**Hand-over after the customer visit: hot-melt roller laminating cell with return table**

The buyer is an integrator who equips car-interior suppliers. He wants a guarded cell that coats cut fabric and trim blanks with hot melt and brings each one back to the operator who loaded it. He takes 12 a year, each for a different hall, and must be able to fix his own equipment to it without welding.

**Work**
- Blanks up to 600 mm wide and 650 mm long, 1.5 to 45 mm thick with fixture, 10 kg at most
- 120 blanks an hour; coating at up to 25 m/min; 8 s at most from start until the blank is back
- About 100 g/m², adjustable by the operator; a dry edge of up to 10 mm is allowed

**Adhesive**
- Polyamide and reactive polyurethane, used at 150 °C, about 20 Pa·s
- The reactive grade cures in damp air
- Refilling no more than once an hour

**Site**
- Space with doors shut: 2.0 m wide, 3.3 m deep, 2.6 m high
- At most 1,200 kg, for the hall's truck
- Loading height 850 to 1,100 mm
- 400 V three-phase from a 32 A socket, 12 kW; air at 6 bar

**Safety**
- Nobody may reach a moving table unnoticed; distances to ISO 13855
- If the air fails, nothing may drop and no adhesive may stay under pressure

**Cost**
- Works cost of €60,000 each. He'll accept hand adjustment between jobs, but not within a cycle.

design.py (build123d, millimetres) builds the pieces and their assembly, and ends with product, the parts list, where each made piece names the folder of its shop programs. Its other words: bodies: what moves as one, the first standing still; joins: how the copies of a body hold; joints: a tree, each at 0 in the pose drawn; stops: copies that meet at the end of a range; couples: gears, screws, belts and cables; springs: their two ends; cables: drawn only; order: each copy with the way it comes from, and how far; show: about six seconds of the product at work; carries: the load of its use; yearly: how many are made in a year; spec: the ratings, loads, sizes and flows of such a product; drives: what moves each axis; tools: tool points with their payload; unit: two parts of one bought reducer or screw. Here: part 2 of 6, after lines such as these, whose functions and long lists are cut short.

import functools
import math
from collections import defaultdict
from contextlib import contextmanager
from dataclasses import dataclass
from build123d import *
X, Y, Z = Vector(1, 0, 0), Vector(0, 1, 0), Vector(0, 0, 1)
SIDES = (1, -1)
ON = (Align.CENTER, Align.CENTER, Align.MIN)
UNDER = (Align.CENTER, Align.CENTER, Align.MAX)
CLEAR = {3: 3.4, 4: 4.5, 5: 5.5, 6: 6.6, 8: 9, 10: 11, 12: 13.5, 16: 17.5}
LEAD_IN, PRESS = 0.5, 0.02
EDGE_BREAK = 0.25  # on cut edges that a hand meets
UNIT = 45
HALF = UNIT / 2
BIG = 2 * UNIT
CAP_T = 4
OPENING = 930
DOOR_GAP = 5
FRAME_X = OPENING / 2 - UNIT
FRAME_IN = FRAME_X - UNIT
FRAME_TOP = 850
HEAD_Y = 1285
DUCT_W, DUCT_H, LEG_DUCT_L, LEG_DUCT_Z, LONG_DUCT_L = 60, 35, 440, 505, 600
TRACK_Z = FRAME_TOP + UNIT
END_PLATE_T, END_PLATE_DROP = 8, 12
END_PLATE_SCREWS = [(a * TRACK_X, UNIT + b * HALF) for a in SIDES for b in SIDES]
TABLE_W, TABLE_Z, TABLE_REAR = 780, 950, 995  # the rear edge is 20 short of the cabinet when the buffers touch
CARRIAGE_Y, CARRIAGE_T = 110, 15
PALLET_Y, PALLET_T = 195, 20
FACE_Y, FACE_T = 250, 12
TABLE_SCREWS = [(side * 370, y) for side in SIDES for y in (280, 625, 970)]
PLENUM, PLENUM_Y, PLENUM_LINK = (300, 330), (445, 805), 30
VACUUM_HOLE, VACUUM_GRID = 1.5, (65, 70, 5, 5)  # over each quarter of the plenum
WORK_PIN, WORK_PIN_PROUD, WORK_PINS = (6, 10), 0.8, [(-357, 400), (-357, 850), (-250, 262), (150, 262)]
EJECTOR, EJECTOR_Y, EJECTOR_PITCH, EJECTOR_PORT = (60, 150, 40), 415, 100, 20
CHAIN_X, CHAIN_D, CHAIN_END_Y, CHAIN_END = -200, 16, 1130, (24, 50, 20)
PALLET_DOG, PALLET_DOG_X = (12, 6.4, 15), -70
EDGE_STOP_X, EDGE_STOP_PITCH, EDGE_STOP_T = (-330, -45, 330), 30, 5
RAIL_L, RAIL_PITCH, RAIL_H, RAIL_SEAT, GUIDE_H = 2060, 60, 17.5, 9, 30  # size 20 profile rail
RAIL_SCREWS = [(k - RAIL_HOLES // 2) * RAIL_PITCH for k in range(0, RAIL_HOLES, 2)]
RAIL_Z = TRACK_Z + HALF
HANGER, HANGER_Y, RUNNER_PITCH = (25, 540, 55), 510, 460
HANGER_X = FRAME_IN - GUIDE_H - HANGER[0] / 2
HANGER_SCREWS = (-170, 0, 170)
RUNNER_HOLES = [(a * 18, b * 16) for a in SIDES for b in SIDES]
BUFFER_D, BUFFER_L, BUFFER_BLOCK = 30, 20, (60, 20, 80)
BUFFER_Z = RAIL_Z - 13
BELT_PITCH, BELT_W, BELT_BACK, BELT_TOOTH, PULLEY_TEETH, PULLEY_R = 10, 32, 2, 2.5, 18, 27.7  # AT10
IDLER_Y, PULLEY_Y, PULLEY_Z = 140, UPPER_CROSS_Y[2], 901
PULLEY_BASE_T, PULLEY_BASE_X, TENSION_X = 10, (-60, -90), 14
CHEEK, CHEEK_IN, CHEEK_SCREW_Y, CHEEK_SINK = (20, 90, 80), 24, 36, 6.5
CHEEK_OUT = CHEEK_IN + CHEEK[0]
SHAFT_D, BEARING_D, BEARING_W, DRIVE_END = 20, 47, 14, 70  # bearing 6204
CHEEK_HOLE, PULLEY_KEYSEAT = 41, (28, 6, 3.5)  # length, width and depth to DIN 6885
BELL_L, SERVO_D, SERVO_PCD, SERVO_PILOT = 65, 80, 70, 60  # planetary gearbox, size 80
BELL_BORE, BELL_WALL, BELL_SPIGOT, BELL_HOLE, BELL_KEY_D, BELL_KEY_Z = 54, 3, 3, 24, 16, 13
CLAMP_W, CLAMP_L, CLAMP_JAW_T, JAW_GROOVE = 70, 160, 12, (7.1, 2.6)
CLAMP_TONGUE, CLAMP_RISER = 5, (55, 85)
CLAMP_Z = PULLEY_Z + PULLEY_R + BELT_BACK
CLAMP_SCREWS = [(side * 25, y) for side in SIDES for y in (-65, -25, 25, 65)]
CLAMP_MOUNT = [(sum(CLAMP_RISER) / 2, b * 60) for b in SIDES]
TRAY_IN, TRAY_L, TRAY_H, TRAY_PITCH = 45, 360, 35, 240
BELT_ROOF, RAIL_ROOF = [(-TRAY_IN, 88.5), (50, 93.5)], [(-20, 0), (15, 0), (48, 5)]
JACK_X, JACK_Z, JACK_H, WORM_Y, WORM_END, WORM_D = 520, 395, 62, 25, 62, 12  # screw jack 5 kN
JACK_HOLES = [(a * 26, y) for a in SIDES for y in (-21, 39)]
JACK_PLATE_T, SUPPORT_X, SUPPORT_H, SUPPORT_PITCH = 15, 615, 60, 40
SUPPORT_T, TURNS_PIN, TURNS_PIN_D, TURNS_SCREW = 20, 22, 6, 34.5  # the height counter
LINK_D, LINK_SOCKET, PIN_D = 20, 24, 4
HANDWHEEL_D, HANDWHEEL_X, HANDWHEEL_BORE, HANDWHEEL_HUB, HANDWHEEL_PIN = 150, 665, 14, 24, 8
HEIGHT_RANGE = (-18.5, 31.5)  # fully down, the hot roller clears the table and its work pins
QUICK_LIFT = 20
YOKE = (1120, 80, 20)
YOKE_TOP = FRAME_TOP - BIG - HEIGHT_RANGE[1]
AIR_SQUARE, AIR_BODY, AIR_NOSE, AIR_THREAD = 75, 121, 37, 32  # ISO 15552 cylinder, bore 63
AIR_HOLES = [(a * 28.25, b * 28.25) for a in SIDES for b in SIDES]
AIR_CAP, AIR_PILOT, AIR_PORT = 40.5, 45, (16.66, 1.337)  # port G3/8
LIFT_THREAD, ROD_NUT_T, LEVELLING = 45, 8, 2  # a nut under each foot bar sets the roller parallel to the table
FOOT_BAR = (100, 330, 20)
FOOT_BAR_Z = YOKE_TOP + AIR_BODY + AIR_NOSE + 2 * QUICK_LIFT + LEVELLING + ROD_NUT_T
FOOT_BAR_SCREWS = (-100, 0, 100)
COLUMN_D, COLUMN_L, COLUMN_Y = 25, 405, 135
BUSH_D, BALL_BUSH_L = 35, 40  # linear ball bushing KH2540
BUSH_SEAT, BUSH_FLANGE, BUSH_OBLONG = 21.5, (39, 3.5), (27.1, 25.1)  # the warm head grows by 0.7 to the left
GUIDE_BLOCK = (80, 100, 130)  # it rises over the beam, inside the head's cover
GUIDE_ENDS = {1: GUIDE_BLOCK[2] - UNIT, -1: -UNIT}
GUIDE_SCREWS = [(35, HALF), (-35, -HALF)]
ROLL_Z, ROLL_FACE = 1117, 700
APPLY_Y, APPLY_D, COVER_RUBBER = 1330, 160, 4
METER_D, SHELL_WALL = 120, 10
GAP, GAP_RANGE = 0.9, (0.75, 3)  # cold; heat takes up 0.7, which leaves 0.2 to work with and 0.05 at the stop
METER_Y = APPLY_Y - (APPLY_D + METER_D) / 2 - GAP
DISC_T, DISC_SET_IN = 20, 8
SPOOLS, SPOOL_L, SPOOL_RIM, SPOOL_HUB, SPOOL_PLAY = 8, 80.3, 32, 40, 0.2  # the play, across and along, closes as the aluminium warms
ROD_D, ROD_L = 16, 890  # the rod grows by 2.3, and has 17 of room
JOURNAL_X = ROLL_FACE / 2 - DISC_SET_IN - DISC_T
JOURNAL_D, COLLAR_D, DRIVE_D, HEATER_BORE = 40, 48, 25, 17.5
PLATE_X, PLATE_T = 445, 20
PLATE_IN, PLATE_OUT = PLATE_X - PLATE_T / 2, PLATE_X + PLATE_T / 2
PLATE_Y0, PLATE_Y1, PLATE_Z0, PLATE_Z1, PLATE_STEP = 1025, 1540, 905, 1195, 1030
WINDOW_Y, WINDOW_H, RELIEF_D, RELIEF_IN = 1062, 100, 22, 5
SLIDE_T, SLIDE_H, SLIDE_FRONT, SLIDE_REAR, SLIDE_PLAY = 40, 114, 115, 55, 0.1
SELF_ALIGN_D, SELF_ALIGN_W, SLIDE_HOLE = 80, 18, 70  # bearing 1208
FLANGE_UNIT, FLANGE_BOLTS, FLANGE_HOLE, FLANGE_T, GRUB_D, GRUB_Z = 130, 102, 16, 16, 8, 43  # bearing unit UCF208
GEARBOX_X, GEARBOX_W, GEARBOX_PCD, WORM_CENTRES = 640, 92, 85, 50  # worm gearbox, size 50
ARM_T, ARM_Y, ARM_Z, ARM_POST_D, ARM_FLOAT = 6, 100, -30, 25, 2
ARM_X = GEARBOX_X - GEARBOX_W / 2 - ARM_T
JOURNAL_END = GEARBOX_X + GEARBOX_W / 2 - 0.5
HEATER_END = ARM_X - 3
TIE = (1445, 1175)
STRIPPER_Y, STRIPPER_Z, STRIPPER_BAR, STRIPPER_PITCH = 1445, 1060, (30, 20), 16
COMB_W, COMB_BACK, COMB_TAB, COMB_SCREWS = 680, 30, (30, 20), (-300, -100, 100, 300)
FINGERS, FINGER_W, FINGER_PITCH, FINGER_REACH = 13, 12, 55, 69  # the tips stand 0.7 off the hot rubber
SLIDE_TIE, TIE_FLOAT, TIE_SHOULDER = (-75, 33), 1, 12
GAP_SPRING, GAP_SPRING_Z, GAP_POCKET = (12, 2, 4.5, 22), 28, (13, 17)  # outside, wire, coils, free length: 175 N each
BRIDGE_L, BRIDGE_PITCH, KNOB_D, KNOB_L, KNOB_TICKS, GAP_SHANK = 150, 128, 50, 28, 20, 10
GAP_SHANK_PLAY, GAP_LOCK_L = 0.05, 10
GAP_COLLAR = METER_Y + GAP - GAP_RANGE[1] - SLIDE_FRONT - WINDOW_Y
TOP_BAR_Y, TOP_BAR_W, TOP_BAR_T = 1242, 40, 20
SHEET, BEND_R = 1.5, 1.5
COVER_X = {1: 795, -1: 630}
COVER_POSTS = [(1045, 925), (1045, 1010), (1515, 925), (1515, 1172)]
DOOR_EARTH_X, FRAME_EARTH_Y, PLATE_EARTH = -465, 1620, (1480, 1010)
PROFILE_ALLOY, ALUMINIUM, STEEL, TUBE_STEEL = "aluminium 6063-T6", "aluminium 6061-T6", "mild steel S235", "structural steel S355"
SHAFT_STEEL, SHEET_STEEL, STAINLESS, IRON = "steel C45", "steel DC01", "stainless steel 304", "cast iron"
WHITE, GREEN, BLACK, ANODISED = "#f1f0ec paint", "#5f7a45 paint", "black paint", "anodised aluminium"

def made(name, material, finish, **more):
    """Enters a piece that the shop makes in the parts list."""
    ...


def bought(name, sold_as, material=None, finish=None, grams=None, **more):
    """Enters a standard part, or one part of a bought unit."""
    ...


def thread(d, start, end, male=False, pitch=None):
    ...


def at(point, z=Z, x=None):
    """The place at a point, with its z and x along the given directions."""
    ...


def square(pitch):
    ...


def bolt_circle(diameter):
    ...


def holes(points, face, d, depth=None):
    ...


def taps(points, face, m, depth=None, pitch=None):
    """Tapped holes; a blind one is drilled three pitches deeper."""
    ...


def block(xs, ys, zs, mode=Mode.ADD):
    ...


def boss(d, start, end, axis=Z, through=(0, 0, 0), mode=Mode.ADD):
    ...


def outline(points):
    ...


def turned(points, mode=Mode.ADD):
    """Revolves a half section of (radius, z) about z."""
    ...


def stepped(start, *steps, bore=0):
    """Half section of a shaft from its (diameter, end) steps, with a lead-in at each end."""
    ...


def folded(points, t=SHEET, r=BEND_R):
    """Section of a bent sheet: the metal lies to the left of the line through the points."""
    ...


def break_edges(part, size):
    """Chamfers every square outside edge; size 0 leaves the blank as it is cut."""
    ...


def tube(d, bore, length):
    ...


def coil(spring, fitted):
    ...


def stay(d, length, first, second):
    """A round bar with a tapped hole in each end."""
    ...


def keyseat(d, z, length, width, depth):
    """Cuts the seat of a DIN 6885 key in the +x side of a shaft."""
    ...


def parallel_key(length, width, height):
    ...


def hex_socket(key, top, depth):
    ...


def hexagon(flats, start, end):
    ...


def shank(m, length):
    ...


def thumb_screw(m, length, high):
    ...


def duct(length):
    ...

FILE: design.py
@bought("Beam duct", "cable duct 60 x 35, 600 long, grey", "PVC", "#77787f plastic", 300)
@bought("Floor duct", "cable duct 60 x 35, 600 long, blue", "PVC", "#3c4c68 plastic", 300)
def make_long_duct():
    return duct(LONG_DUCT_L)


# ---------------------------------------------------------------- table


def table_plate(front, thickness):
    """A plate of the table's stack, its origin under the rear edge."""
    block((-TABLE_W / 2, TABLE_W / 2), (front - TABLE_REAR, 0), (0, thickness))


TABLE_HOLES = [(x, y - TABLE_REAR, 0) for x, y in TABLE_SCREWS]
CARRIAGE_SCREWS = [(side * HANGER_X, HANGER_Y + y) for side in SIDES for y in HANGER_SCREWS] + [(x, HANGER_Y + y) for x, y in CLAMP_MOUNT]
PLENUM_X = UNIT + PLENUM[0] / 2
QUARTERS = [(side * PLENUM_X, y - TABLE_REAR) for side in SIDES for y in PLENUM_Y]
EJECTOR_SCREWS = [(CHAIN_X, EJECTOR_Y + side * EJECTOR_PITCH / 2) for side in SIDES]
PALLET_DOG_AT = (PALLET_DOG_X, PALLET_Y - PALLET_DOG[0] / 2)


def countersinks(points, face, m):
    with Locations([at(point, face) for point in points]):
        CounterSinkHole(CLEAR[m] / 2, 1.12 * m, counter_sink_angle=90)


@made("Carriage plate", ALUMINIUM, "#7d8f6a paint")
def make_carriage_plate(edge=EDGE_BREAK):
    with BuildPart() as part:
        table_plate(CARRIAGE_Y, CARRIAGE_T)
        break_edges(part, edge)
        taps(TABLE_HOLES, Z, 8)
        holes([(CHAIN_X, EJECTOR_Y - TABLE_REAR)], Z, EJECTOR_PORT)
        taps([(x, y - TABLE_REAR) for x, y in (*EJECTOR_SCREWS, PALLET_DOG_AT)], Z, 6)
        countersinks([(x, y - TABLE_REAR, CARRIAGE_T) for x, y in CARRIAGE_SCREWS], Z, 8)
        taps([(x + side * EDGE_STOP_PITCH / 2, CARRIAGE_Y - TABLE_REAR, CARRIAGE_T / 2) for x in EDGE_STOP_X for side in SIDES], -Y, 5, 12)
    return part.part


@made("Pallet frame", ALUMINIUM, "#465a2c paint")
def make_pallet_frame(edge=EDGE_BREAK):
    """Its four windows are linked into one vacuum plenum; the ribs between them carry the face."""
    with BuildPart() as part:
        table_plate(PALLET_Y, PALLET_T)
        break_edges(part, edge)
        with BuildSketch():
            with Locations(QUARTERS):
                RectangleRounded(*PLENUM, 20)
            with Locations((0, PLENUM_Y[0] - TABLE_REAR)):
                Rectangle(2 * PLENUM_X, PLENUM_LINK)
            with Locations([(side * PLENUM_X, sum(PLENUM_Y) / 2 - TABLE_REAR) for side in SIDES]):
                Rectangle(PLENUM_LINK, PLENUM[1])
        extrude(amount=PALLET_T, mode=Mode.SUBTRACT)
        holes(TABLE_HOLES, Z, CLEAR[8])
    return part.part


@made("Table face", ALUMINIUM, GREEN)
def make_table_face(edge=EDGE_BREAK):
    with BuildPart() as part:
        table_plate(FACE_Y, FACE_T)
        break_edges(part, edge)
        with Locations(QUARTERS), GridLocations(*VACUUM_GRID):
            Hole(VACUUM_HOLE / 2)
        holes([(x, y - TABLE_REAR, FACE_T) for x, y in WORK_PINS], Z, WORK_PIN[0], WORK_PIN[1] - WORK_PIN_PROUD)
        countersinks([(x, y, FACE_T) for x, y, _ in TABLE_HOLES], Z, 8)
    return part.part


@bought("Work pin", "ISO2338 6x10")
def make_work_pin():
    """The blank is laid against these; they are lower than it is thick."""
    with BuildPart() as part:
        turned(stepped(0, WORK_PIN))
    return part.part


@bought("Pallet dog", "spacer sleeve 12 x 6.4 x 15, steel", "steel", "blackened steel", 9)
def make_pallet_dog():
    return tube(*PALLET_DOG)


@bought("Ejector", "multi-stage vacuum ejector with sealed flange and silencer, 6 bar, 600 l/min, limited to 30 kPa", "aluminium", "black anodised aluminium", 620)
def make_ejector():
    with BuildPart() as part:
        Box(*EJECTOR, align=UNDER)
        fillet(part.edges().filter_by(Axis.Z), 5)
        Hole(EJECTOR_PORT / 2, 25)
        holes([(0, side * EJECTOR_PITCH / 2) for side in SIDES], Z, CLEAR[6])
    return part.part


@bought("Chain end", "end bracket for an energy chain 16, with elbow for its 8 mm air tube", "PA6", "black plastic", 25)
def make_chain_end():
    with BuildPart() as part:
        Box(*CHAIN_END, align=ON)
        block((-4.9, 4.9), (12, 24), (-2, 0))
        Hole(CLEAR[6] / 2)
    return part.part


@made("Edge stop", STAINLESS, "stainless steel")
def make_edge_stop():
    with BuildPart() as part:
        with BuildSketch():
            with Locations((0, 3)):
                RectangleRounded(50, 28, 3)
            with GridLocations(EDGE_STOP_PITCH, 1, 2, 1):
                Circle(CLEAR[5] / 2, mode=Mode.SUBTRACT)
        extrude(amount=EDGE_STOP_T)
    return part.part


@made("End plate", ALUMINIUM, "#3b3a3b paint")
def make_end_plate(edge=EDGE_BREAK):
    with BuildPart() as part:
        block((-FRAME_X, FRAME_X), (-END_PLATE_T, 0), (CAP_T + 1, BIG))
        block((DOOR_GAP - FRAME_IN, FRAME_IN - DOOR_GAP), (-END_PLATE_T, 0), (-END_PLATE_DROP, BIG))
        break_edges(part, edge)
        holes([(x, 0, z) for x, z in END_PLATE_SCREWS], Y, CLEAR[8])
        holes([(side * TENSION_X, 0, PULLEY_BASE_T / 2) for side in SIDES], Y, CLEAR[5])
    return part.part


def drip_tray(section, side):
    """A channel between the belt and a track, to whose lower slot it is screwed."""
    with BuildPart() as part:
        extrude(Plane.XZ * folded(section), TRAY_L / 2, both=True)
        holes([(side * FRAME_IN, way * TRAY_PITCH / 2, HALF) for way in SIDES], X, CLEAR[6], 2 * SHEET)
    return part.part


@made("Drip tray", STAINLESS, "stainless steel")
def make_drip_tray():
    return drip_tray([(TRAY_IN, TRAY_H), (TRAY_IN, 0), (FRAME_IN, 0), (FRAME_IN, TRAY_H)], 1)


@made("Roofed drip tray", STAINLESS, "stainless steel")
def make_roofed_drip_tray():
    """Its inner wall rises past the belt and roofs it."""
    return drip_tray([(-FRAME_IN, TRAY_H), (-FRAME_IN, 0), (-TRAY_IN, 0), *BELT_ROOF], -1)


@made("Tray end", STAINLESS, "stainless steel")
def make_tray_end():
    with BuildPart() as part:
        Box(FRAME_IN - TRAY_IN, TRAY_H, SHEET, align=ON)
    return part.part


@bought("Tray screw", "knurled thumb screw M6 x 12, with collar, head 24 x 15", "steel", "zinc steel", 28, threads=[thread(6, (0, 0, 0), (0, 0, -12), True)])
def make_tray_screw():
    return thumb_screw(6, 12, 15)


@made("Rail roof", STAINLESS, "stainless steel")
def make_rail_roof():
    """It lies on the track under the dam, and reaches over the rail and its carriages."""
    with BuildPart() as part:
        extrude(Plane.XZ * folded(RAIL_ROOF), TRAY_L / 2, both=True)
        holes([(0, way * TRAY_PITCH / 2) for way in SIDES], Z, CLEAR[6])
    return part.part


def rail_section(play):
    w, waist, h = 10 + play, 7.3 + play, RAIL_H + play
    half = [(w, 0), (w, 8), (waist, 10), (waist, 12), (w, 14), (w, h - 1), (w - 1, h)]
    return Plane.YZ * outline(half + [(-y, z) for y, z in half[::-1]])


@bought("Guide rail", "profile rail size 20, 2060 long", "bearing steel", "ground steel", 4550)
def make_guide_rail():
    with BuildPart() as part:
        extrude(rail_section(0), RAIL_L / 2, both=True)
        with Locations([(x, 0, RAIL_H) for x in RAIL_SCREWS]):
            CounterBoreHole(3, 4.75, RAIL_H - RAIL_SEAT)
    return part.part


@bought("Guide carriage", "ball carriage for profile rail size 20, 17.8 kN", "bearing steel", "ground steel", 300, threads=[thread(5, (x, y, GUIDE_H), (x, y, GUIDE_H - 6)) for x, y in RUNNER_HOLES])
def make_guide_carriage():
    with BuildPart() as part:
        block((-25.25, 25.25), (-22, 22), (4.6, GUIDE_H))
        block((-38.75, 38.75), (-21.3, 21.3), (4.6, GUIDE_H - 1.3))  # end caps with wipers
        extrude(rail_section(0.1), 40, both=True, mode=Mode.SUBTRACT)
        holes([(x, y, GUIDE_H) for x, y in RUNNER_HOLES], Z, 5, 6)
    return part.part


@made("Slot bar", STEEL, "bright steel")
def make_slot_bar():
    with BuildPart() as part:
        Box(RAIL_L, 16, 6, align=UNDER)
        taps([(x, 0, 0) for x in RAIL_SCREWS], Z, 5)
    return part.part


HANGER_HOLES = [(side * RUNNER_PITCH / 2 + y, RAIL_Z - TABLE_Z + z) for side in SIDES for y, z in RUNNER_HOLES]


@made("Hanger", ALUMINIUM, "aluminium")
def make_hanger():
    with BuildPart() as part:
        Box(*HANGER, align=UNDER)
        holes([(0, y, z) for y, z in HANGER_HOLES], X, CLEAR[5])
        taps([(0, y, 0) for y in HANGER_SCREWS], Z, 8, 18)
    return part.part


@made("Buffer block", ALUMINIUM, "aluminium")
def make_buffer_block():
    with BuildPart() as part:
        Box(*BUFFER_BLOCK, align=(Align.MAX, Align.CENTER, Align.CENTER))
        holes([(0, 0, side * HALF) for side in SIDES], X, CLEAR[8])
        taps([(HANGER_X - FRAME_IN, 0, BUFFER_Z - TRACK_Z)], Y, 8)
    return part.part


@bought("Buffer", "rubber buffer 30 x 20, stud M8 x 20", "rubber", "black rubber", 30, threads=[thread(8, (0, 0, 0), (0, 0, -20), True)])
def make_buffer():
    with BuildPart() as part:
        boss(BUFFER_D, 0, BUFFER_L)
        boss(8, -20, 0)
    return part.part


@bought("Travel switch", "inductive proximity switch, block 16 x 30 x 50, flush, range 5 on all metals (factor 1), 24 V PNP", "PBT", "#e0b020 plastic", 60)
def make_travel_switch():
    with BuildPart() as part:
        block((-10, 20), (-8, 8), (0, 50))
        block((-4.9, 4.9), (5.5, 8), (-2, 0))
        Hole(CLEAR[6] / 2)
    return part.part


# ---------------------------------------------------------------- belt drive

CHEEK_FEET = [(a * (CHEEK_IN + CHEEK[0] / 2), b * CHEEK_SCREW_Y) for a in SIDES for b in SIDES]
PULLEY_RISE = PULLEY_Z - FRAME_TOP - PULLEY_BASE_T


@made("Pulley base", STEEL, "blackened steel")
def make_pulley_base():
    with BuildPart() as part:
        block((PULLEY_BASE_X[1] - 16, CHEEK_OUT + 4), (-UNIT, UNIT), (0, PULLEY_BASE_T))
        with BuildSketch():
            with Locations([(x, side * HALF) for x in PULLEY_BASE_X for side in SIDES]):
                SlotCenterToCenter(12, 10, rotation=90)  # room to tension the belt
        extrude(amount=PULLEY_BASE_T, mode=Mode.SUBTRACT)
        countersinks([(x, y, 0) for x, y in CHEEK_FEET], -Z, 6)
        for end in SIDES:  # screws through the end plate take the pull on both sides of the belt
            taps([(side * TENSION_X, end * UNIT, PULLEY_BASE_T / 2) for side in SIDES], Y * end, 5, 18)
    return part.part


@made("Pulley cheek", ALUMINIUM, "aluminium")
def make_pulley_cheek():
    """Its origin lies on the pulley's axis, in the inner face."""
    with BuildPart() as part:
        block((0, CHEEK[0]), (-CHEEK[1] / 2, CHEEK[1] / 2), (-PULLEY_RISE, CHEEK[2] - PULLEY_RISE))
        holes([(0, 0, 0)], -X, CHEEK_HOLE)
        holes([(0, 0, 0)], -X, BEARING_D, BEARING_W)  # H7: the belt pulls one way on the standing ring, so it slides in
        chamfer(part.edges().filter_by(GeomType.CIRCLE).sort_by(Axis.X)[0], LEAD_IN)
        with Locations([at((0, y, z), -X) for y, z in bolt_circle(SERVO_PCD)]):
            CounterBoreHole(CLEAR[6] / 2, 5.5, CHEEK_SINK)
        taps([(CHEEK[0] / 2, side * CHEEK_SCREW_Y, -PULLEY_RISE) for side in SIDES], -Z, 6, 12)
    return part.part


@bought("Pulley bearing outer ring", "BEARING 6204")
def make_pulley_bearing_outer_ring():
    return tube(BEARING_D, 28.7, BEARING_W)


@bought("Pulley bearing inner ring", "BEARING 6204")
def make_pulley_bearing_inner_ring():
    return tube(28.6, SHAFT_D, BEARING_W)


def pulley_shaft(end):
    with BuildPart() as part:
        turned(stepped(-CHEEK_OUT + 2, (SHAFT_D + 0.01, end)))  # k5 for the bearings
        keyseat(SHAFT_D + 0.01, 0, *PULLEY_KEYSEAT)
    return part.part


@made("Drive shaft", SHAFT_STEEL, "bright steel")
def make_drive_shaft():
    return pulley_shaft(DRIVE_END)


@made("Idler shaft", SHAFT_STEEL, "bright steel")
def make_idler_shaft():
    return pulley_shaft(CHEEK_OUT - 2)


@bought("Pulley key", "parallel key DIN6885 A 6 x 6 x 28, steel C45", SHAFT_STEEL, "bright steel", 8)
def make_pulley_key():
    return parallel_key(*PULLEY_KEYSEAT[:2], 6)


@bought("Pulley", "timing pulley AT10, 18 teeth, 32 mm belt, bore 20, keyway", "aluminium", "aluminium", 230)
def make_pulley():
    root = PULLEY_R - BELT_TOOTH - 0.1
    with BuildPart() as part:
        with BuildSketch():
            Circle(PULLEY_R)
            with PolarLocations(0, PULLEY_TEETH, 180 / PULLEY_TEETH):
                Polygon((root, -2.6), (PULLEY_R + 1, -4.3), (PULLEY_R + 1, 4.3), (root, 2.6), align=None, mode=Mode.SUBTRACT)
        extrude(amount=BELT_W / 2 + 1, both=True)
        for side in SIDES:
            boss(62, side * (BELT_W / 2 + 1), side * (BELT_W / 2 + 3))
        boss(28, -CHEEK_IN, CHEEK_IN)
        Hole(SHAFT_D / 2 + 0.01)
        block((0, SHAFT_D / 2 + 2.8), (-3, 3), (-CHEEK_IN, CHEEK_IN), Mode.SUBTRACT)
    return part.part


def belt_point(along, radius):
    """The point so far along the belt's pitch line from the idler's top, at that radius from the pulleys' axes."""
    span, wrap = PULLEY_Y - IDLER_Y, PULLEY_TEETH * BELT_PITCH / 2
    lower, along = divmod(along, span + wrap)
    turn = max(along - span, 0) / wrap * math.pi
    x, y = min(along, span) + radius * math.sin(turn), radius * math.cos(turn)
    return (span - x, -y) if lower else (x, y)


@bought("Belt", "timing belt AT10, 32 wide, 4670 long, its ends joined in the clamp", "TPU", "#e8e6dc plastic", 900, flexible=True)
def make_belt():
    span = PULLEY_Y - IDLER_Y
    tooth = [(-3.5, PULLEY_R + 0.05), (-2.4, PULLEY_R - BELT_TOOTH), (2.4, PULLEY_R - BELT_TOOTH), (3.5, PULLEY_R + 0.05)]
    teeth = [belt_point((k + 0.5) * BELT_PITCH + u, r) for k in range(int(2 * span / BELT_PITCH) + PULLEY_TEETH) for u, r in tooth]
    with BuildPart() as part:
        with BuildSketch(mode=Mode.PRIVATE) as back:
            with Locations((span / 2, 0)):
                SlotCenterToCenter(span, 2 * (PULLEY_R + BELT_BACK))
        extrude(Face(back.wire(), [Wire.make_polygon(teeth)]).moved(Pos(0, 0, -BELT_W / 2)), BELT_W, dir=Z, clean=False)
    return part.part


@made("Belt clamp", ALUMINIUM, "aluminium")
def make_belt_clamp():
    """Its tongue lies on the belt and passes under the roof; the riser beside it carries the table."""
    with BuildPart() as part:
        block((-CLAMP_W / 2, CLAMP_RISER[0]), (-CLAMP_L / 2, CLAMP_L / 2), (0, CLAMP_TONGUE))
        block(CLAMP_RISER, (-CLAMP_L / 2, CLAMP_L / 2), (0, TABLE_Z - CLAMP_Z))
        countersinks([(x, y, CLAMP_TONGUE) for x, y in CLAMP_SCREWS], Z, 5)
        taps([(x, y, 0) for x, y in CLAMP_MOUNT], Z, 8)
    return part.part


@made("Belt jaw", ALUMINIUM, "aluminium")
def make_belt_jaw():
    """Its ribs hold eight teeth of each end of the belt, good for 1880 N."""
    with BuildPart() as part:
        Box(CLAMP_W, CLAMP_L, CLAMP_JAW_T, align=UNDER)
        with GridLocations(1, BELT_PITCH, 1, CLAMP_L // BELT_PITCH):
            Box(CLAMP_W, *JAW_GROOVE, align=UNDER, mode=Mode.SUBTRACT)
        taps([(x, y, 0) for x, y in CLAMP_SCREWS], Z, 5)
    return part.part


@made("Coupling bell", ALUMINIUM, "aluminium")
def make_coupling_bell():
    """Its spigot sits in the cheek and its recess takes the gearbox, so that both shafts run in line."""
    with BuildPart() as part:
        turned(stepped(-BELL_SPIGOT, (CHEEK_HOLE - 0.05, 0), (SERVO_D, BELL_L), bore=BELL_HOLE))
        holes([(0, 0, BELL_L)], Z, BELL_BORE, BELL_L - BELL_WALL)
        holes([(0, 0, BELL_L)], Z, SERVO_PILOT + 0.05, 4)
        holes([(x, y, 0) for x, y in bolt_circle(SERVO_PCD)], Z, CLEAR[6])
        holes([(0, SERVO_D / 2, BELL_KEY_Z)], Y, BELL_KEY_D, 20)  # for the key of the coupling's clamp screw
    return part.part


@bought("Coupling", "bellows coupling with clamp hubs, 30 N m, 45 N m for short times, bores 20", "aluminium", "aluminium", 150)
def make_coupling():
    with BuildPart() as part:
        turned(stepped(0, (48, 18), (40, 36), (48, 54), bore=SHAFT_D + 0.01))
        for z in (0, 36):
            block((0, 24), (-0.75, 0.75), (z, z + 18), Mode.SUBTRACT)
    return part.part


SERVO = "servo motor 230 V 750 W with safety encoder, 24 V spring-applied brake 3.2 N m and planetary gearbox 10:1"
SERVO_PLACE = at((CHEEK_OUT + BELL_L, PULLEY_Y, PULLEY_Z), X, -Y)


@bought("Servo gearbox", SERVO, "steel", "blackened steel", 1800, threads=[thread(6, (x, y, 0), (x, y, 13)) for x, y in bolt_circle(SERVO_PCD)])
def make_servo_gearbox():
    with BuildPart() as part:
        boss(SERVO_PILOT, -3, 0)
        boss(SERVO_D, 0, 62)
        block((-SERVO_D / 2, SERVO_D / 2), (-SERVO_D / 2, SERVO_D / 2), (62, 94))
        Hole(SHAFT_D / 2 + 0.05)
        boss(56.2, 24.9, 56.1, mode=Mode.SUBTRACT)
        holes([(x, y, 0) for x, y in bolt_circle(SERVO_PCD)], -Z, 6, 13)
    return part.part


@bought("Servo output", SERVO, "steel", "bright steel", 500)
def make_servo_output():
    with BuildPart() as part:
        turned(stepped(-36, (SHAFT_D, 25), (56, 56)))  # shaft and planet carrier
    return part.part


@bought("Servo stator", SERVO, "aluminium", BLACK, 2600)
def make_servo_stator():
    with BuildPart() as part:
        block((-SERVO_D / 2, SERVO_D / 2), (-SERVO_D / 2, SERVO_D / 2), (94, 215))  # winding and brake
        chamfer(part.edges().filter_by(Axis.Z), 8)
        boss(70, 215, 241)  # encoder
        for z in (165, 192):  # sockets for power with brake, and for the encoder
            boss(20, 30, 56, X, (0, 0, z))
        boss(19.1, 94, 190, mode=Mode.SUBTRACT)
        boss(41, 104.9, 170.1, mode=Mode.SUBTRACT)
    return part.part


@bought("Servo rotor", SERVO, "steel", "bright steel", 700)
def make_servo_rotor():
    with BuildPart() as part:
        turned(stepped(56.5, (19, 105), (40, 170), (19, 189)))
    return part.part


# ---------------------------------------------------------------- head lift

JACK = "screw jack 5 kN: worm gearbox 4:1 with keyed lead screw Tr18 x 4"
SPINDLE_TOP = YOKE_TOP - YOKE[2] - JACK_Z
WORM_AXIS = (0, WORM_Y, JACK_H / 2)
PEDESTAL_SCREWS = [(FRAME_X - JACK_X + side * HALF, -HALF) for side in SIDES]
SUPPORT_SCREWS = [(SUPPORT_X - JACK_X, WORM_Y + side * SUPPORT_PITCH / 2) for side in SIDES]
LINK_END = JACK_X - WORM_END + LINK_SOCKET - 1
CRANK_X = JACK_X + WORM_END - LINK_SOCKET + 1
WORM_PIN = WORM_END - LINK_SOCKET / 2 + 1


@made("Jack plate", STEEL, BLACK)
def make_jack_plate():
    with BuildPart() as part:
        block((FRAME_IN - JACK_X, SUPPORT_X - JACK_X + 15), (-UNIT, 60), (-JACK_PLATE_T / 2, JACK_PLATE_T / 2))
        fillet(part.edges().filter_by(Axis.Z), 5)
        Hole(11)
        holes([(x, y, 0) for x, y in JACK_HOLES + PEDESTAL_SCREWS], Z, CLEAR[8])
        taps([(x, y, 0) for x, y in SUPPORT_SCREWS], Z, 6)
    return part.part


@bought("Jack case", JACK, "aluminium", BLACK, 750, threads=[thread(8, (x, y, 0), (x, y, 13)) for x, y in JACK_HOLES])
def make_jack_case():
    with BuildPart() as part:
        block((-36, 36), (-31, 49), (0, JACK_H))
        fillet(part.edges().filter_by(Axis.Z), 4)
        Hole(9.05)
        holes([WORM_AXIS], X, WORM_D + 0.1)
        boss(30.2, -20.1, 20.1, X, WORM_AXIS, Mode.SUBTRACT)
        holes([(x, y, 0) for x, y in JACK_HOLES], -Z, 8, 13)
    return part.part


@bought("Jack worm", JACK, "steel", "bright steel", 290)
def make_jack_worm():
    with BuildPart() as part:
        boss(WORM_D - 0.03, -WORM_END, WORM_END, X, WORM_AXIS)
        boss(30, -20, 20, X, WORM_AXIS)
        holes([(side * WORM_PIN, WORM_Y, JACK_H / 2) for side in SIDES], Z, PIN_D)
    return part.part


@bought("Jack spindle", JACK, "steel", "bright steel", 650, threads=[thread(10, (0, 0, SPINDLE_TOP), (0, 0, SPINDLE_TOP - 22))])
def make_jack_spindle():
    collar = JACK_H - HEIGHT_RANGE[0]
    with BuildPart() as part:
        turned(stepped(-35, (18, collar), (30, collar + 10), (18, SPINDLE_TOP - 10), (30, SPINDLE_TOP)))
        holes([(0, 0, SPINDLE_TOP)], Z, 10, 22)
    return part.part


@made("Link shaft", SHAFT_STEEL, "blackened steel")
def make_link_shaft():
    with BuildPart() as part:
        Cylinder(LINK_D / 2, 2 * LINK_END)
        for side in SIDES:
            holes([(0, 0, side * LINK_END)], Z * side, WORM_D, LINK_SOCKET)
            holes([(0, 0, side * (JACK_X - WORM_PIN))], Y, PIN_D)
    return part.part


@made("Handwheel shaft", SHAFT_STEEL, "blackened steel")
def make_handwheel_shaft():
    seat = HANDWHEEL_X - CRANK_X
    with BuildPart() as part:
        turned(stepped(0, (LINK_D - 0.2, seat), (HANDWHEEL_BORE - 0.03, seat + HANDWHEEL_HUB)))
        holes([(0, 0, 0)], -Z, WORM_D, LINK_SOCKET)
        holes([(0, 0, LINK_SOCKET / 2), (0, 0, seat + HANDWHEEL_PIN)], Y, PIN_D)
    return part.part


@made("Shaft support", IRON, "blackened steel")
def make_shaft_support():
    with BuildPart() as part:
        Box(SUPPORT_T, 60, SUPPORT_H, align=ON)
        holes([(0, 0, JACK_H / 2)], X, LINK_D)
        holes([(0, 0, JACK_H / 2 + TURNS_PIN)], X, TURNS_PIN_D)
        holes([(0, side * SUPPORT_PITCH / 2, 0) for side in SIDES], Z, CLEAR[6])
    return part.part


TURNS = "mechanical position counter, hollow shaft 20, 1.0 a turn, reads to 0.1"


@bought("Height counter", TURNS, "PA6", "black plastic", 70)
def make_height_counter():
    with BuildPart() as part:
        block((-22, 22), (-22, 42), (0, 29.5))
        fillet(part.edges().filter_by(Axis.Z), 6)
        block((-14, 14), (41, 42), (10, 20), Mode.SUBTRACT)  # window
        boss(TURNS_PIN_D - 0.05, -8, 0, Z, (0, TURNS_PIN, 0))
        Hole(14.05)
    return part.part


@bought("Height counter hub", TURNS, "steel", "blackened steel", 60, threads=[thread(6, (0, 16, TURNS_SCREW), (0, 10, TURNS_SCREW))])
def make_height_counter_hub():
    with BuildPart() as part:
        turned(stepped(1, (28, 29.55), (32, 39.5), bore=LINK_D))
        holes([(0, 16, TURNS_SCREW)], Y, 6, 8)
    return part.part


@bought("Handwheel", "three-spoke handwheel DIN 950, 150, bore 14", "aluminium", "polished aluminium", 400)
def make_handwheel():
    rim, dish = 8, 28
    with BuildPart() as part:
        boss(30, 0, HANDWHEEL_HUB)
        with Locations((0, 0, dish)):
            Torus(HANDWHEEL_D / 2 - rim, rim)
        spoke = Plane.XZ * outline([(10, 13), (HANDWHEEL_D / 2 - rim, dish - 3), (HANDWHEEL_D / 2 - rim, dish + 3), (10, 22)])
        for turn in (70, 190, 310):
            extrude(Rot(0, 0, turn) * spoke, 6, both=True)
        Hole(HANDWHEEL_BORE / 2)
        holes([(0, 0, HANDWHEEL_PIN)], Y, PIN_D, 16)
    return part.part


@made("Yoke", ALUMINIUM, BLACK)
def make_yoke():
    with BuildPart() as part:
        Box(*YOKE, align=UNDER)
        countersinks([(side * JACK_X, 0, 0) for side in SIDES], Z, 10)
        holes([(side * JACK_X + x, y, 0) for side in SIDES for x, y in AIR_HOLES], Z, CLEAR[8])
    return part.part

def air_barrel(stroke, checked=False):
    """The front face lies on z = 0, the ports face +y; a checked rear port takes a valve in place of its fitting."""
    rear, cap = -AIR_BODY - stroke, AIR_CAP
    with BuildPart() as part:
        for z, length, size, corner in ((0, cap, AIR_SQUARE, 8), (-cap, -rear - 2 * cap, AIR_SQUARE - 4, 16), (rear + cap, cap, AIR_SQUARE, 8)):
            with BuildSketch(Plane.XY.offset(z)):
                RectangleRounded(size, size, corner)
            extrude(amount=-length)
        boss(AIR_PILOT - 0.08, 0, 27)
        boss(63, -cap, rear + cap, mode=Mode.SUBTRACT)
        boss(20.1, -cap, 27, mode=Mode.SUBTRACT)
        holes([(x, y, z) for x, y in AIR_HOLES for z in (0, rear)], Z, 8, 16)
        for z in (-cap / 2,) if checked else (-cap / 2, rear + cap / 2):  # push-in fittings
            boss(18, AIR_SQUARE / 2, AIR_SQUARE / 2 + 16, Y, (0, 0, z))
        if checked:
            holes([(0, AIR_SQUARE / 2, rear + cap / 2)], Y, AIR_PORT[0], 12)
    return part.part


def air_rod(stroke, out, threaded=AIR_THREAD):
    """The rod with its piston, so far out."""
    piston = out - AIR_CAP - stroke
    with BuildPart() as part:
        turned(stepped(piston - 40, (62.9, piston), (20, out + AIR_NOSE), (16, out + AIR_NOSE + threaded)))
    return part.part


def air_threads(stroke):
    return [thread(8, (x, y, z), (x, y, z + way * 16)) for x, y in AIR_HOLES for z, way in ((0, -1), (-AIR_BODY - stroke, 1))]


def rod_thread(out, threaded=AIR_THREAD):
    return [thread(16, (0, 0, out + AIR_NOSE), (0, 0, out + AIR_NOSE + threaded), True, 1.5)]


LIFT_AIR = "ISO air cylinder 63 x 20 with two reed switches, rod thread 45 long, 1870 N at 6 bar"
LIFT_PORT = Vector(0, AIR_SQUARE / 2, AIR_CAP / 2 - AIR_BODY - QUICK_LIFT)


@bought("Lift cylinder", LIFT_AIR, "aluminium", ANODISED, 1340, threads=[*air_threads(QUICK_LIFT), thread(AIR_PORT[0], LIFT_PORT, LIFT_PORT - Y * 12, pitch=AIR_PORT[1])])
def make_lift_cylinder():
    return air_barrel(QUICK_LIFT, checked=True)


@bought("Lift rod", LIFT_AIR, SHAFT_STEEL, "chrome", 470, threads=rod_thread(QUICK_LIFT, LIFT_THREAD))
def make_lift_rod():
    return air_rod(QUICK_LIFT, QUICK_LIFT, LIFT_THREAD)


CHECK_INLET, CHECK_PILOT = (0, 27, 20), (0, -12, 9)


@bought("Lift check valve", "piloted check valve G3/8, push-in 6, pilot 4", "brass", "nickel", 75, threads=[thread(AIR_PORT[0], (0, 0, 0), (0, 0, -9), True, AIR_PORT[1])])
def make_lift_check_valve():
    """It lets the air out from under the piston only while the upper port has pressure."""
    with BuildPart() as part:
        turned(stepped(-9, (AIR_PORT[0], 0), (24, 29)))
        hexagon(19, 29, 34)
        boss(13, 0, CHECK_INLET[1], Y, (0, 0, CHECK_INLET[2]))
    return part.part


@made("Guide block", ALUMINIUM, "black anodised aluminium")
def make_guide_block():
    """Its origin lies on the column's axis, level with the middle of the beam."""
    back = OPENING / 2 - JACK_X
    with BuildPart() as part:
        with Locations((back + GUIDE_BLOCK[0] / 2, 0, GUIDE_ENDS[-1])):
            Box(*GUIDE_BLOCK, align=ON)
        Hole(BUSH_D / 2)
        chamfer(part.edges().filter_by(GeomType.CIRCLE), LEAD_IN)
        holes([(0, y, z) for y, z in GUIDE_SCREWS], X, CLEAR[8])
    return part.part


@bought("Column bush", "linear ball bushing KH2540, 25 x 35 x 40, sealed, 1990 N dynamic, 1670 N static", "bearing steel", "steel", 66)
def make_column_bush():
    """The right columns keep the head level against the weight of its drives, so they run on balls."""
    with BuildPart() as part:
        turned(stepped(-BALL_BUSH_L, (BUSH_D + 0.06, 0), bore=COLUMN_D + 0.06))
    return part.part


@made("Floating bush", "phosphor bronze", "bronze")
def make_floating_bush():
    """It guides a left column fore and aft, and leaves it free across the machine."""
    with BuildPart() as part:
        turned(stepped(-BUSH_SEAT, (BUSH_D + 0.06, 0), BUSH_FLANGE))
        with BuildSketch():
            SlotOverall(*BUSH_OBLONG)
        extrude(amount=BUSH_SEAT, both=True, mode=Mode.SUBTRACT)
    return part.part


@made("Column", "hardened shaft steel", "ground steel")
def make_column():
    with BuildPart() as part:
        turned(stepped(-COLUMN_L, (COLUMN_D, 0)))
        taps([(0, 0, 0)], Z, 12, 24)
    return part.part


@made("Foot bar", STEEL, "blackened steel")
def make_foot_bar():
    """Its origin lies on the cylinder's axis, in the underside."""
    inner = PLATE_OUT - JACK_X
    with BuildPart() as part:
        with Locations((inner + FOOT_BAR[0] / 2, 0, 0)):
            Box(*FOOT_BAR, align=ON)
        Hole(8.25)
        holes([(0, side * COLUMN_Y, 0) for side in SIDES], Z, CLEAR[12])
        taps([(inner, y, FOOT_BAR[2] / 2) for y in FOOT_BAR_SCREWS], -X, 10, 22)
    return part.part


# ---------------------------------------------------------------- roller stand

WINDOW_END = METER_Y + GAP - GAP_RANGE[0] + SLIDE_REAR
PLATE_SCREWS = [(HEAD_Y + y, FOOT_BAR_Z + FOOT_BAR[2] / 2) for y in FOOT_BAR_SCREWS] + [(APPLY_Y + ARM_Y, ROLL_Z + ARM_Z)]
TOP_BAR_SCREWS = [(TOP_BAR_Y + side * 10, PLATE_Z1 - TOP_BAR_T / 2) for side in SIDES]
STRIPPER_SCREWS = [(STRIPPER_Y + side * STRIPPER_PITCH / 2, STRIPPER_Z) for side in SIDES]


@made("Side plate", STEEL, "blackened steel")
def make_side_plate():
    """Its origin lies on the application roller's axis, in mid-thickness."""

    def local(spots):
        return [(0, y - APPLY_Y, z - ROLL_Z) for y, z in spots]

    low, high = ROLL_Z - WINDOW_H / 2, ROLL_Z + WINDOW_H / 2
    edge = [(PLATE_Y0, PLATE_Z0), (PLATE_Y1, PLATE_Z0), (PLATE_Y1, PLATE_Z1), (WINDOW_Y, PLATE_Z1), (WINDOW_Y, high), (WINDOW_END, high)]
    edge += [(WINDOW_END, low), (WINDOW_Y, low), (WINDOW_Y, PLATE_STEP), (PLATE_Y0, PLATE_STEP)]
    with BuildPart() as part:
        extrude(outline(local(edge)), PLATE_T / 2, both=True)
        holes(local([(WINDOW_END - RELIEF_IN, z) for z in (low + RELIEF_IN, high - RELIEF_IN)]), X, RELIEF_D)
        holes([(0, 0, 0)], X, COLLAR_D + 8)
        Box(PLATE_T, COLLAR_D + 8, PLATE_Z1 - ROLL_Z, align=ON, mode=Mode.SUBTRACT)  # the roller lifts out here with its bearings on
        taps([(0, y, z) for y, z in square(FLANGE_BOLTS)], X, 14)
        holes(local([TIE, *PLATE_SCREWS]), X, CLEAR[10])
        holes(local(COVER_POSTS + STRIPPER_SCREWS), X, CLEAR[8])
        holes(local(TOP_BAR_SCREWS), X, CLEAR[6])
        taps(local([PLATE_EARTH]), X, 6)
        taps(local([(WINDOW_Y, ROLL_Z + side * BRIDGE_PITCH / 2) for side in SIDES]), -Y, 8, 18)
    return part.part


@made("Stand tie", STEEL, "blackened steel")
def make_stand_tie():
    return stay(25, 2 * PLATE_IN, 10, 10)


@made("Stripper bar", STEEL, "blackened steel")
def make_stripper_bar():
    with BuildPart() as part:
        Box(2 * PLATE_IN, *STRIPPER_BAR)
        for side in SIDES:
            taps([(side * PLATE_IN, y - STRIPPER_Y, 0) for y, _ in STRIPPER_SCREWS], X * side, 8, 18)
        taps([(x, 0) for x in COMB_SCREWS], Z, 5)
    return part.part


COMB_Z = STRIPPER_Z - STRIPPER_BAR[1] / 2 - SHEET


@made("Stripper comb", STAINLESS, "stainless steel")
def make_stripper_comb():
    """Its fingers peel off a blank that follows the roller; the tab behind carries the infrared sensor."""
    (tab, behind), eye = COMB_TAB, ROLL_Z - COMB_Z
    with BuildPart() as part:
        block((-COMB_W / 2, COMB_W / 2), (-COMB_BACK, STRIPPER_BAR[0] / 2), (0, SHEET))
        with GridLocations(FINGER_PITCH, 1, FINGERS, 1):
            Box(FINGER_W, FINGER_REACH, SHEET, align=(Align.CENTER, Align.MAX, Align.MIN))
        extrude(Plane.YZ * folded([(0, 0), (behind, 0), (behind, eye + tab / 2)]), tab / 2, both=True)
        holes([(x, 0) for x in COMB_SCREWS], Z, CLEAR[5])
        holes([(0, behind, eye)], Y, 12.5)
    return part.part


@bought("Roller sensor", "infrared temperature sensor M12 x 1, 24 V, 0 to 10 V, head to 180 C", "stainless steel", "stainless steel", 40, threads=[thread(12, (0, 0, 0), (0, 0, -20), True, 1)])
def make_roller_sensor():
    with BuildPart() as part:
        boss(12, -20, 0)
        hexagon(17, 0, 12)
    return part.part


@bought("Roller sensor nut", "ISO4035 M12x1")
def make_roller_sensor_nut():
    with BuildPart() as part:
        hexagon(18, 0, 6)
        Hole(6)
    return part.part


@made("Slide tie", STEEL, "blackened steel")
def make_slide_tie():
    """Its left end floats in the slide, so that each slide follows its own side plate."""
    return stay(16, 2 * PLATE_X - SLIDE_T - TIE_FLOAT, 10, 8)


@made("Plate post", STEEL, "zinc steel")
def make_plate_post():
    return stay(ARM_POST_D, ARM_X - ARM_FLOAT - PLATE_OUT, 10, 8)


@made("Slide post", STEEL, "zinc steel")
def make_slide_post():
    return stay(ARM_POST_D, ARM_X - ARM_FLOAT - PLATE_X - SLIDE_T / 2, 10, 8)


@made("Long cover post", ALUMINIUM, "aluminium")
def make_long_cover_post():
    return stay(18, COVER_X[1] - SHEET - PLATE_OUT, 8, 6)


@made("Short cover post", ALUMINIUM, "aluminium")
def make_short_cover_post():
    return stay(18, COVER_X[-1] - SHEET - PLATE_OUT, 8, 6)


GAP_THREAD, CLIP_GROOVE = 26, (83.5, 2.65)  # groove to DIN 472
CLIP_X = {1: SELF_ALIGN_W / 2, -1: SELF_ALIGN_W / 2 + 3}  # the left bearing floats as the roller warms
SLIDE_THREAD = [thread(12, (0, -SLIDE_FRONT, 0), (0, GAP_THREAD - SLIDE_FRONT, 0), pitch=1)]


def gap_slide(side):
    """Its origin is the bearing's middle; the seat opens to that side."""
    with BuildPart() as part:
        block((-SLIDE_T / 2, SLIDE_T / 2), (-SLIDE_FRONT, SLIDE_REAR), (-SLIDE_H / 2, SLIDE_H / 2))
        for way in SIDES:
            groove = (PLATE_T + SLIDE_PLAY) / 2
            block((-groove, groove), (-SLIDE_FRONT, SLIDE_REAR), (way * (WINDOW_H - SLIDE_PLAY) / 2, way * SLIDE_H), Mode.SUBTRACT)
        holes([(0, 0, 0)], X, SLIDE_HOLE)
        boss(SELF_ALIGN_D, -SELF_ALIGN_W / 2, SLIDE_T, X * side, mode=Mode.SUBTRACT)
        chamfer(part.edges().filter_by(GeomType.CIRCLE).sort_by(Axis((0, 0, 0), X * side))[-1], LEAD_IN)
        boss(CLIP_GROOVE[0], CLIP_X[side], CLIP_X[side] + CLIP_GROOVE[1], X * side, mode=Mode.SUBTRACT)
        holes([(0, *SLIDE_TIE)], X, CLEAR[8] if side > 0 else TIE_SHOULDER + 0.1)
        if side < 0:
            holes([(-SLIDE_T / 2, *SLIDE_TIE)], X, TIE_SHOULDER + 7, 2 * TIE_FLOAT)
        holes([(0, SLIDE_REAR, way * GAP_SPRING_Z) for way in SIDES], Y, *GAP_POCKET)
        holes([(0, -ARM_Y, ARM_Z)], X, CLEAR[10])
        taps([(0, -SLIDE_FRONT, 0)], -Y, 12, GAP_THREAD, 1)
    return part.part


@made("Right gap slide", IRON, "grey steel", threads=SLIDE_THREAD)
def make_right_gap_slide():
    return gap_slide(1)


@made("Left gap slide", IRON, "grey steel", threads=SLIDE_THREAD)
def make_left_gap_slide():
    return gap_slide(-1)


GAP_SPRING_L = GAP_POCKET[1] + GAP - GAP_RANGE[0]


@made("Gap spring", "spring steel", "blackened steel")
def make_gap_spring():
    """Two push each slide away from the nip, against its screw."""
    return coil(GAP_SPRING, GAP_SPRING_L)


@made("Screw bridge", "phosphor bronze", "bronze")
def make_screw_bridge():
    with BuildPart() as part:
        Box(BRIDGE_L, PLATE_T, PLATE_T, align=ON)
        Hole(GAP_SHANK / 2)
        holes([(0, PLATE_T / 2, PLATE_T / 2)], Y, 5, PLATE_T / 2)  # tapped for the lock
        holes([(side * BRIDGE_PITCH / 2, 0, 0) for side in SIDES], Z, CLEAR[8])
    return part.part


GAP_TIP, GAP_RELIEF = GAP_COLLAR + GAP_THREAD - 3, (10.4, 3)
KNOB_SEAT, KNOB_PIN, KNOB_NECK = PLATE_T + 0.05, 6, 12


@made("Gap screw", SHAFT_STEEL, "bright steel", threads=[thread(12, (0, 0, GAP_COLLAR + GAP_RELIEF[1]), (0, 0, GAP_TIP), True, 1)])
def make_gap_screw():
    """Its origin lies in the collar's face that bears on the bridge."""
    with BuildPart() as part:
        turned(stepped(-KNOB_SEAT - KNOB_L + 1, (GAP_SHANK - GAP_SHANK_PLAY, 0), (19, GAP_COLLAR), (GAP_RELIEF[0], GAP_COLLAR + GAP_RELIEF[1]), (12, GAP_TIP)))
        holes([(0, 0, -KNOB_SEAT - KNOB_PIN)], X, PIN_D)
    return part.part


TICK_D, TICK_L, TICK_DEEP = 6, 10, 0.4
TICK_R = (KNOB_D + TICK_D) / 2 - TICK_DEEP


@made("Gap knob", ALUMINIUM, ANODISED)
def make_gap_knob():
    """The ticks on its rim are read from above; one is 0.05 of gap."""
    with BuildPart() as part:
        turned(stepped(0, (20, KNOB_NECK), (KNOB_D, KNOB_L), bore=GAP_SHANK))
        holes([(0, 0, KNOB_PIN)], X, PIN_D)
        with BuildSketch(Plane.XY.offset(KNOB_L)):
            with PolarLocations(TICK_R, KNOB_TICKS):
                Circle(TICK_D / 2)
        extrude(amount=-TICK_L, mode=Mode.SUBTRACT)
    return part.part


@bought("Gap lock", "knurled thumb screw M5 x 10, with collar, head 20 x 11.5", "steel", "zinc steel", 15, threads=[thread(5, (0, 0, 0), (0, 0, -GAP_LOCK_L), True)])
def make_gap_lock():
    return thumb_screw(5, GAP_LOCK_L, 11.5)


# ---------------------------------------------------------------- rollers

APPLY_SHELL_D = APPLY_D - 2 * COVER_RUBBER
SEAT_X = PLATE_X - SELF_ALIGN_W / 2
JOURNAL_KEYSEAT, SHAFT_GROOVE = (50, 8, 4), (37.5, 1.85)  # to DIN 6885 and DIN 471
HEATER_TAP = 22


@made("Application shell", TUBE_STEEL, "steel")
def make_application_shell():
    return tube(APPLY_SHELL_D, APPLY_SHELL_D - 2 * SHELL_WALL, ROLL_FACE)


@made("Roller cover", "silicone", "black rubber")
def make_roller_cover():
    """It is vulcanised on the roller, once that is welded and ground, and is then ground true to the bearing seats."""
    return tube(APPLY_D, APPLY_SHELL_D, ROLL_FACE)


@made("Metering shell", TUBE_STEEL, "chrome")
def make_metering_shell():
    return tube(METER_D, METER_D - 2 * SHELL_WALL, ROLL_FACE)


def end_disc(shell):
    with BuildPart() as part:
        turned(stepped(0, (shell - 2 * SHELL_WALL - 0.3, DISC_T), bore=JOURNAL_D))
    return part.part


@made("Application disc", TUBE_STEEL, "steel")
def make_application_disc():
    return end_disc(APPLY_SHELL_D)


@made("Metering disc", TUBE_STEEL, "steel")
def make_metering_disc():
    return end_disc(METER_D)


def heat_spool(shell):
    """A row of these leads the heat from the rod in their hubs out to the shell."""
    hub = (SPOOL_L - SPOOL_RIM) / 2
    with BuildPart() as part:
        turned(stepped(0, (SPOOL_HUB, hub), (shell - 2 * SHELL_WALL - SPOOL_PLAY, hub + SPOOL_RIM), (SPOOL_HUB, SPOOL_L), bore=ROD_D))
        chamfer(part.edges().filter_by(GeomType.CIRCLE).group_by(SortBy.RADIUS)[-1], LEAD_IN)
    return part.part


@made("Application spool", ALUMINIUM, "aluminium")
def make_application_spool():
    return heat_spool(APPLY_SHELL_D)


@made("Metering spool", ALUMINIUM, "aluminium")
def make_metering_spool():
    return heat_spool(METER_D)


def journal(*outer, bore=0):
    """Half section of a journal from its inner end; the outer steps end at their x in the machine."""
    steps = [(JOURNAL_D - 0.1, JOURNAL_X + DISC_T), (COLLAR_D, SEAT_X), *outer]
    return stepped(0, *[(d, x - JOURNAL_X) for d, x in steps], bore=bore)


@made("Drive journal", TUBE_STEEL, "bright steel")
def make_drive_journal():
    clip = SEAT_X + SELF_ALIGN_W
    with BuildPart() as part:
        turned(journal((JOURNAL_D + 0.01, clip), (SHAFT_GROOVE[0], clip + SHAFT_GROOVE[1]), (JOURNAL_D - 0.02, ARM_X + ARM_T), (DRIVE_D - 0.02, JOURNAL_END)))
        taps([(0, 0, JOURNAL_END - JOURNAL_X)], Z, 10, 22)
        keyseat(DRIVE_D, GEARBOX_X - JOURNAL_X, *JOURNAL_KEYSEAT)
    return part.part


@made("Heater journal", TUBE_STEEL, "bright steel")
def make_heater_journal():
    with BuildPart() as part:
        turned(journal((JOURNAL_D + 0.01, SEAT_X + SELF_ALIGN_W), (JOURNAL_D - 0.02, HEATER_END), bore=HEATER_BORE))
        holes([(0, 0, HEATER_END - JOURNAL_X)], Z, 20, HEATER_TAP)
    return part.part


@bought("Heating rod", "screw-in heating rod 16 x 890, M20, the first 270 unheated, 230 V 1800 W, with Pt1000 and 230 C thermal cut-out in its unheated tip", "stainless steel", "stainless steel", 920, threads=[thread(20, (0, 0, 0), (0, 0, -18), True)])
def make_heating_rod():
    with BuildPart() as part:
        turned(stepped(-ROD_L, (ROD_D - 0.1, -18), (20, 0)))
        hexagon(27, 0, 14)
    return part.part


FLANGED = "flanged bearing unit UCF208, shaft 40, bolts 102 apart, high-temperature grease"
FLOATING = "flanged bearing unit, expansion type, shaft 40, bolts 102 apart, high-temperature grease"  # the hot roller grows by 1.4
GRUB_WAYS = (X, X.rotate(Axis.Z, 120))
GRUB_THREADS = [thread(GRUB_D, way * 26 + Z * GRUB_Z, way * 20 + Z * GRUB_Z, pitch=1) for way in GRUB_WAYS]


@bought("Floating bearing unit housing", FLOATING, IRON, "green paint", 1620)
@bought("Bearing unit housing", FLANGED, IRON, "green paint", 1620)
def make_bearing_unit_housing():
    with BuildPart() as part:
        with BuildSketch():
            RectangleRounded(FLANGE_UNIT, FLANGE_UNIT, 14)
        extrude(amount=FLANGE_T)
        turned([(0, FLANGE_T), (50, FLANGE_T), (46, 36), (0, 36)])
        Hole(25.95)
        for z in (0, 42):
            holes([(0, 0, z)], Z, 76, 10.5)
        holes([(x, y, 0) for x, y in square(FLANGE_BOLTS)], Z, FLANGE_HOLE)
    return part.part


@bought("Floating bearing unit inner ring", FLOATING, "bearing steel", "bright steel", 279, threads=GRUB_THREADS)
@bought("Bearing unit inner ring", FLANGED, "bearing steel", "bright steel", 279, threads=GRUB_THREADS)
def make_bearing_unit_inner_ring():
    with BuildPart() as part:
        turned(stepped(2, (51.8, 51.2), bore=JOURNAL_D))
        with Locations([at(way * 26 + Z * GRUB_Z, way, Z) for way in GRUB_WAYS]):
            Hole(GRUB_D / 2, 8)
    return part.part


@bought("Bearing set screw", "set screw M8 x 1 x 8, as it comes in the bearing unit", "steel", "blackened steel", 2, threads=[thread(GRUB_D, (0, 0, 0), (0, 0, -GRUB_D), True, 1)])
def make_bearing_set_screw():
    with BuildPart() as part:
        turned([*shank(GRUB_D, GRUB_D), (GRUB_D / 2, 0), (0, 0)])
        hex_socket(4, 0, 3)
    return part.part


SELF_ALIGNING = "self-aligning ball bearing 1208 C3, 40 x 80 x 18, heat-stabilised to 200 C, high-temperature grease"


@bought("Metering bearing outer ring", SELF_ALIGNING, "bearing steel", "bright steel", 290)
def make_metering_bearing_outer_ring():
    return tube(SELF_ALIGN_D, 53.7, SELF_ALIGN_W)


@bought("Metering bearing inner ring", SELF_ALIGNING, "bearing steel", "bright steel", 130)
def make_metering_bearing_inner_ring():
    return tube(53.6, JOURNAL_D, SELF_ALIGN_W)


def circlip(outer, inner, thickness):
    with BuildPart() as part:
        Cylinder(outer / 2, thickness, align=ON)
        Hole(inner / 2)
        block((-3, 3), (-outer, 0), (0, thickness), Mode.SUBTRACT)
    return part.part


@bought("Shaft circlip", "shaft circlip DIN 471 40 x 1.75, groove 37.5 x 1.85", "spring steel", "blackened steel", 6, flexible=True)
def make_shaft_circlip():
    return circlip(46, SHAFT_GROOVE[0], 1.75)


@bought("Bore circlip", "bore circlip DIN 472 80 x 2.5, groove 83.5 x 2.65", "spring steel", "blackened steel", 22, flexible=True)
def make_bore_circlip():
    return circlip(CLIP_GROOVE[0], 72, 2.5)


@bought("Wave spring", "bearing preload wave spring 79 x 71, 5 free, 3 fitted", "spring steel", "blackened steel", 4)
def make_wave_spring():
    return tube(79, 71, CLIP_X[-1] - CLIP_X[1])


APPLY_MOTOR = "geared motor 400 V 0.55 kW with encoder and hollow-shaft worm gearbox size 50, 30:1"
METER_MOTOR = "geared motor 400 V 0.18 kW, six poles, with hollow-shaft worm gearbox size 50, 100:1"
GEARBOX_THREADS = [thread(8, (side * GEARBOX_W / 2, y, z), (side * (GEARBOX_W / 2 - 12), y, z)) for side in SIDES for y, z in bolt_circle(GEARBOX_PCD)]
MOTOR_AXIS, MOTOR_FACE, MOTOR_L = (0, WORM_CENTRES, 0), -80, 205  # IEC frame 71
ENCODER_SOCKET = (74, WORM_CENTRES - 34, MOTOR_FACE - MOTOR_L + 18)  # M12


@bought("Application gearbox", APPLY_MOTOR, "aluminium", "#3d5a80 paint", 2300, threads=GEARBOX_THREADS)
@bought("Metering gearbox", METER_MOTOR, "aluminium", "#3d5a80 paint", 2300, threads=GEARBOX_THREADS)
def make_gearbox():
    with BuildPart() as part:
        Box(GEARBOX_W - 6, 120, 120)
        fillet(part.edges().filter_by(Axis.X), 12)
        boss(100, -GEARBOX_W / 2, GEARBOX_W / 2, X)
        boss(68, MOTOR_FACE, 64, Z, MOTOR_AXIS)
        boss(100, MOTOR_FACE, MOTOR_FACE + 9, Z, MOTOR_AXIS)
        holes([(0, 0, 0)], X, JOURNAL_D + 0.1)
        boss(80.4, -10.1, 10.1, X, mode=Mode.SUBTRACT)
        boss(19.1, MOTOR_FACE, 50, Z, MOTOR_AXIS, Mode.SUBTRACT)
        holes([(side * GEARBOX_W / 2, y, z) for side in SIDES for y, z in bolt_circle(GEARBOX_PCD)], X, 8, 12)
    return part.part


@bought("Application worm wheel", APPLY_MOTOR, "steel", "bronze", 1100)
@bought("Metering worm wheel", METER_MOTOR, "steel", "bronze", 1100)
def make_worm_wheel():
    with BuildPart() as part:
        boss(JOURNAL_D, -GEARBOX_W / 2, GEARBOX_W / 2, X)
        boss(80, -10, 10, X)
        holes([(0, 0, 0)], X, DRIVE_D)
        block((-GEARBOX_W, GEARBOX_W), (-4, 4), (0, DRIVE_D / 2 + 3.3), Mode.SUBTRACT)
    return part.part


@bought("Application stator", APPLY_MOTOR, "aluminium", "#3d5a80 paint", 5600)
@bought("Metering stator", METER_MOTOR, "aluminium", "#3d5a80 paint", 4400)
def make_stator(encoder=False):
    with BuildPart() as part:
        boss(100, MOTOR_FACE - 20, MOTOR_FACE, Z, MOTOR_AXIS)
        with BuildSketch(Plane((0, WORM_CENTRES, MOTOR_FACE - 20))):
            Circle(59)
            with PolarLocations(62, 24):
                Rectangle(14, 3)
        extrude(amount=-125)
        boss(138, MOTOR_FACE - MOTOR_L, MOTOR_FACE - 145, Z, MOTOR_AXIS)  # fan cowl
        if encoder:
            boss(15, 0, ENCODER_SOCKET[0], X, (0, *ENCODER_SOCKET[1:]))
        block((-40, 40), (WORM_CENTRES - 108, WORM_CENTRES - 50), (MOTOR_FACE - 105, MOTOR_FACE - 25))  # terminal box
        boss(19.1, MOTOR_FACE - 170, MOTOR_FACE, Z, MOTOR_AXIS, Mode.SUBTRACT)
        boss(61, MOTOR_FACE - 120.1, MOTOR_FACE - 44.9, Z, MOTOR_AXIS, Mode.SUBTRACT)
    return part.part


@bought("Application rotor", APPLY_MOTOR, "steel", "bright steel", 1900)
@bought("Metering rotor", METER_MOTOR, "steel", "bright steel", 1700)
def make_rotor():
    """The motor's rotor with the worm on its shaft."""
    with BuildPart() as part:
        boss(19, MOTOR_FACE - 169, 49, Z, MOTOR_AXIS)
        boss(60, MOTOR_FACE - 120, MOTOR_FACE - 45, Z, MOTOR_AXIS)
    return part.part
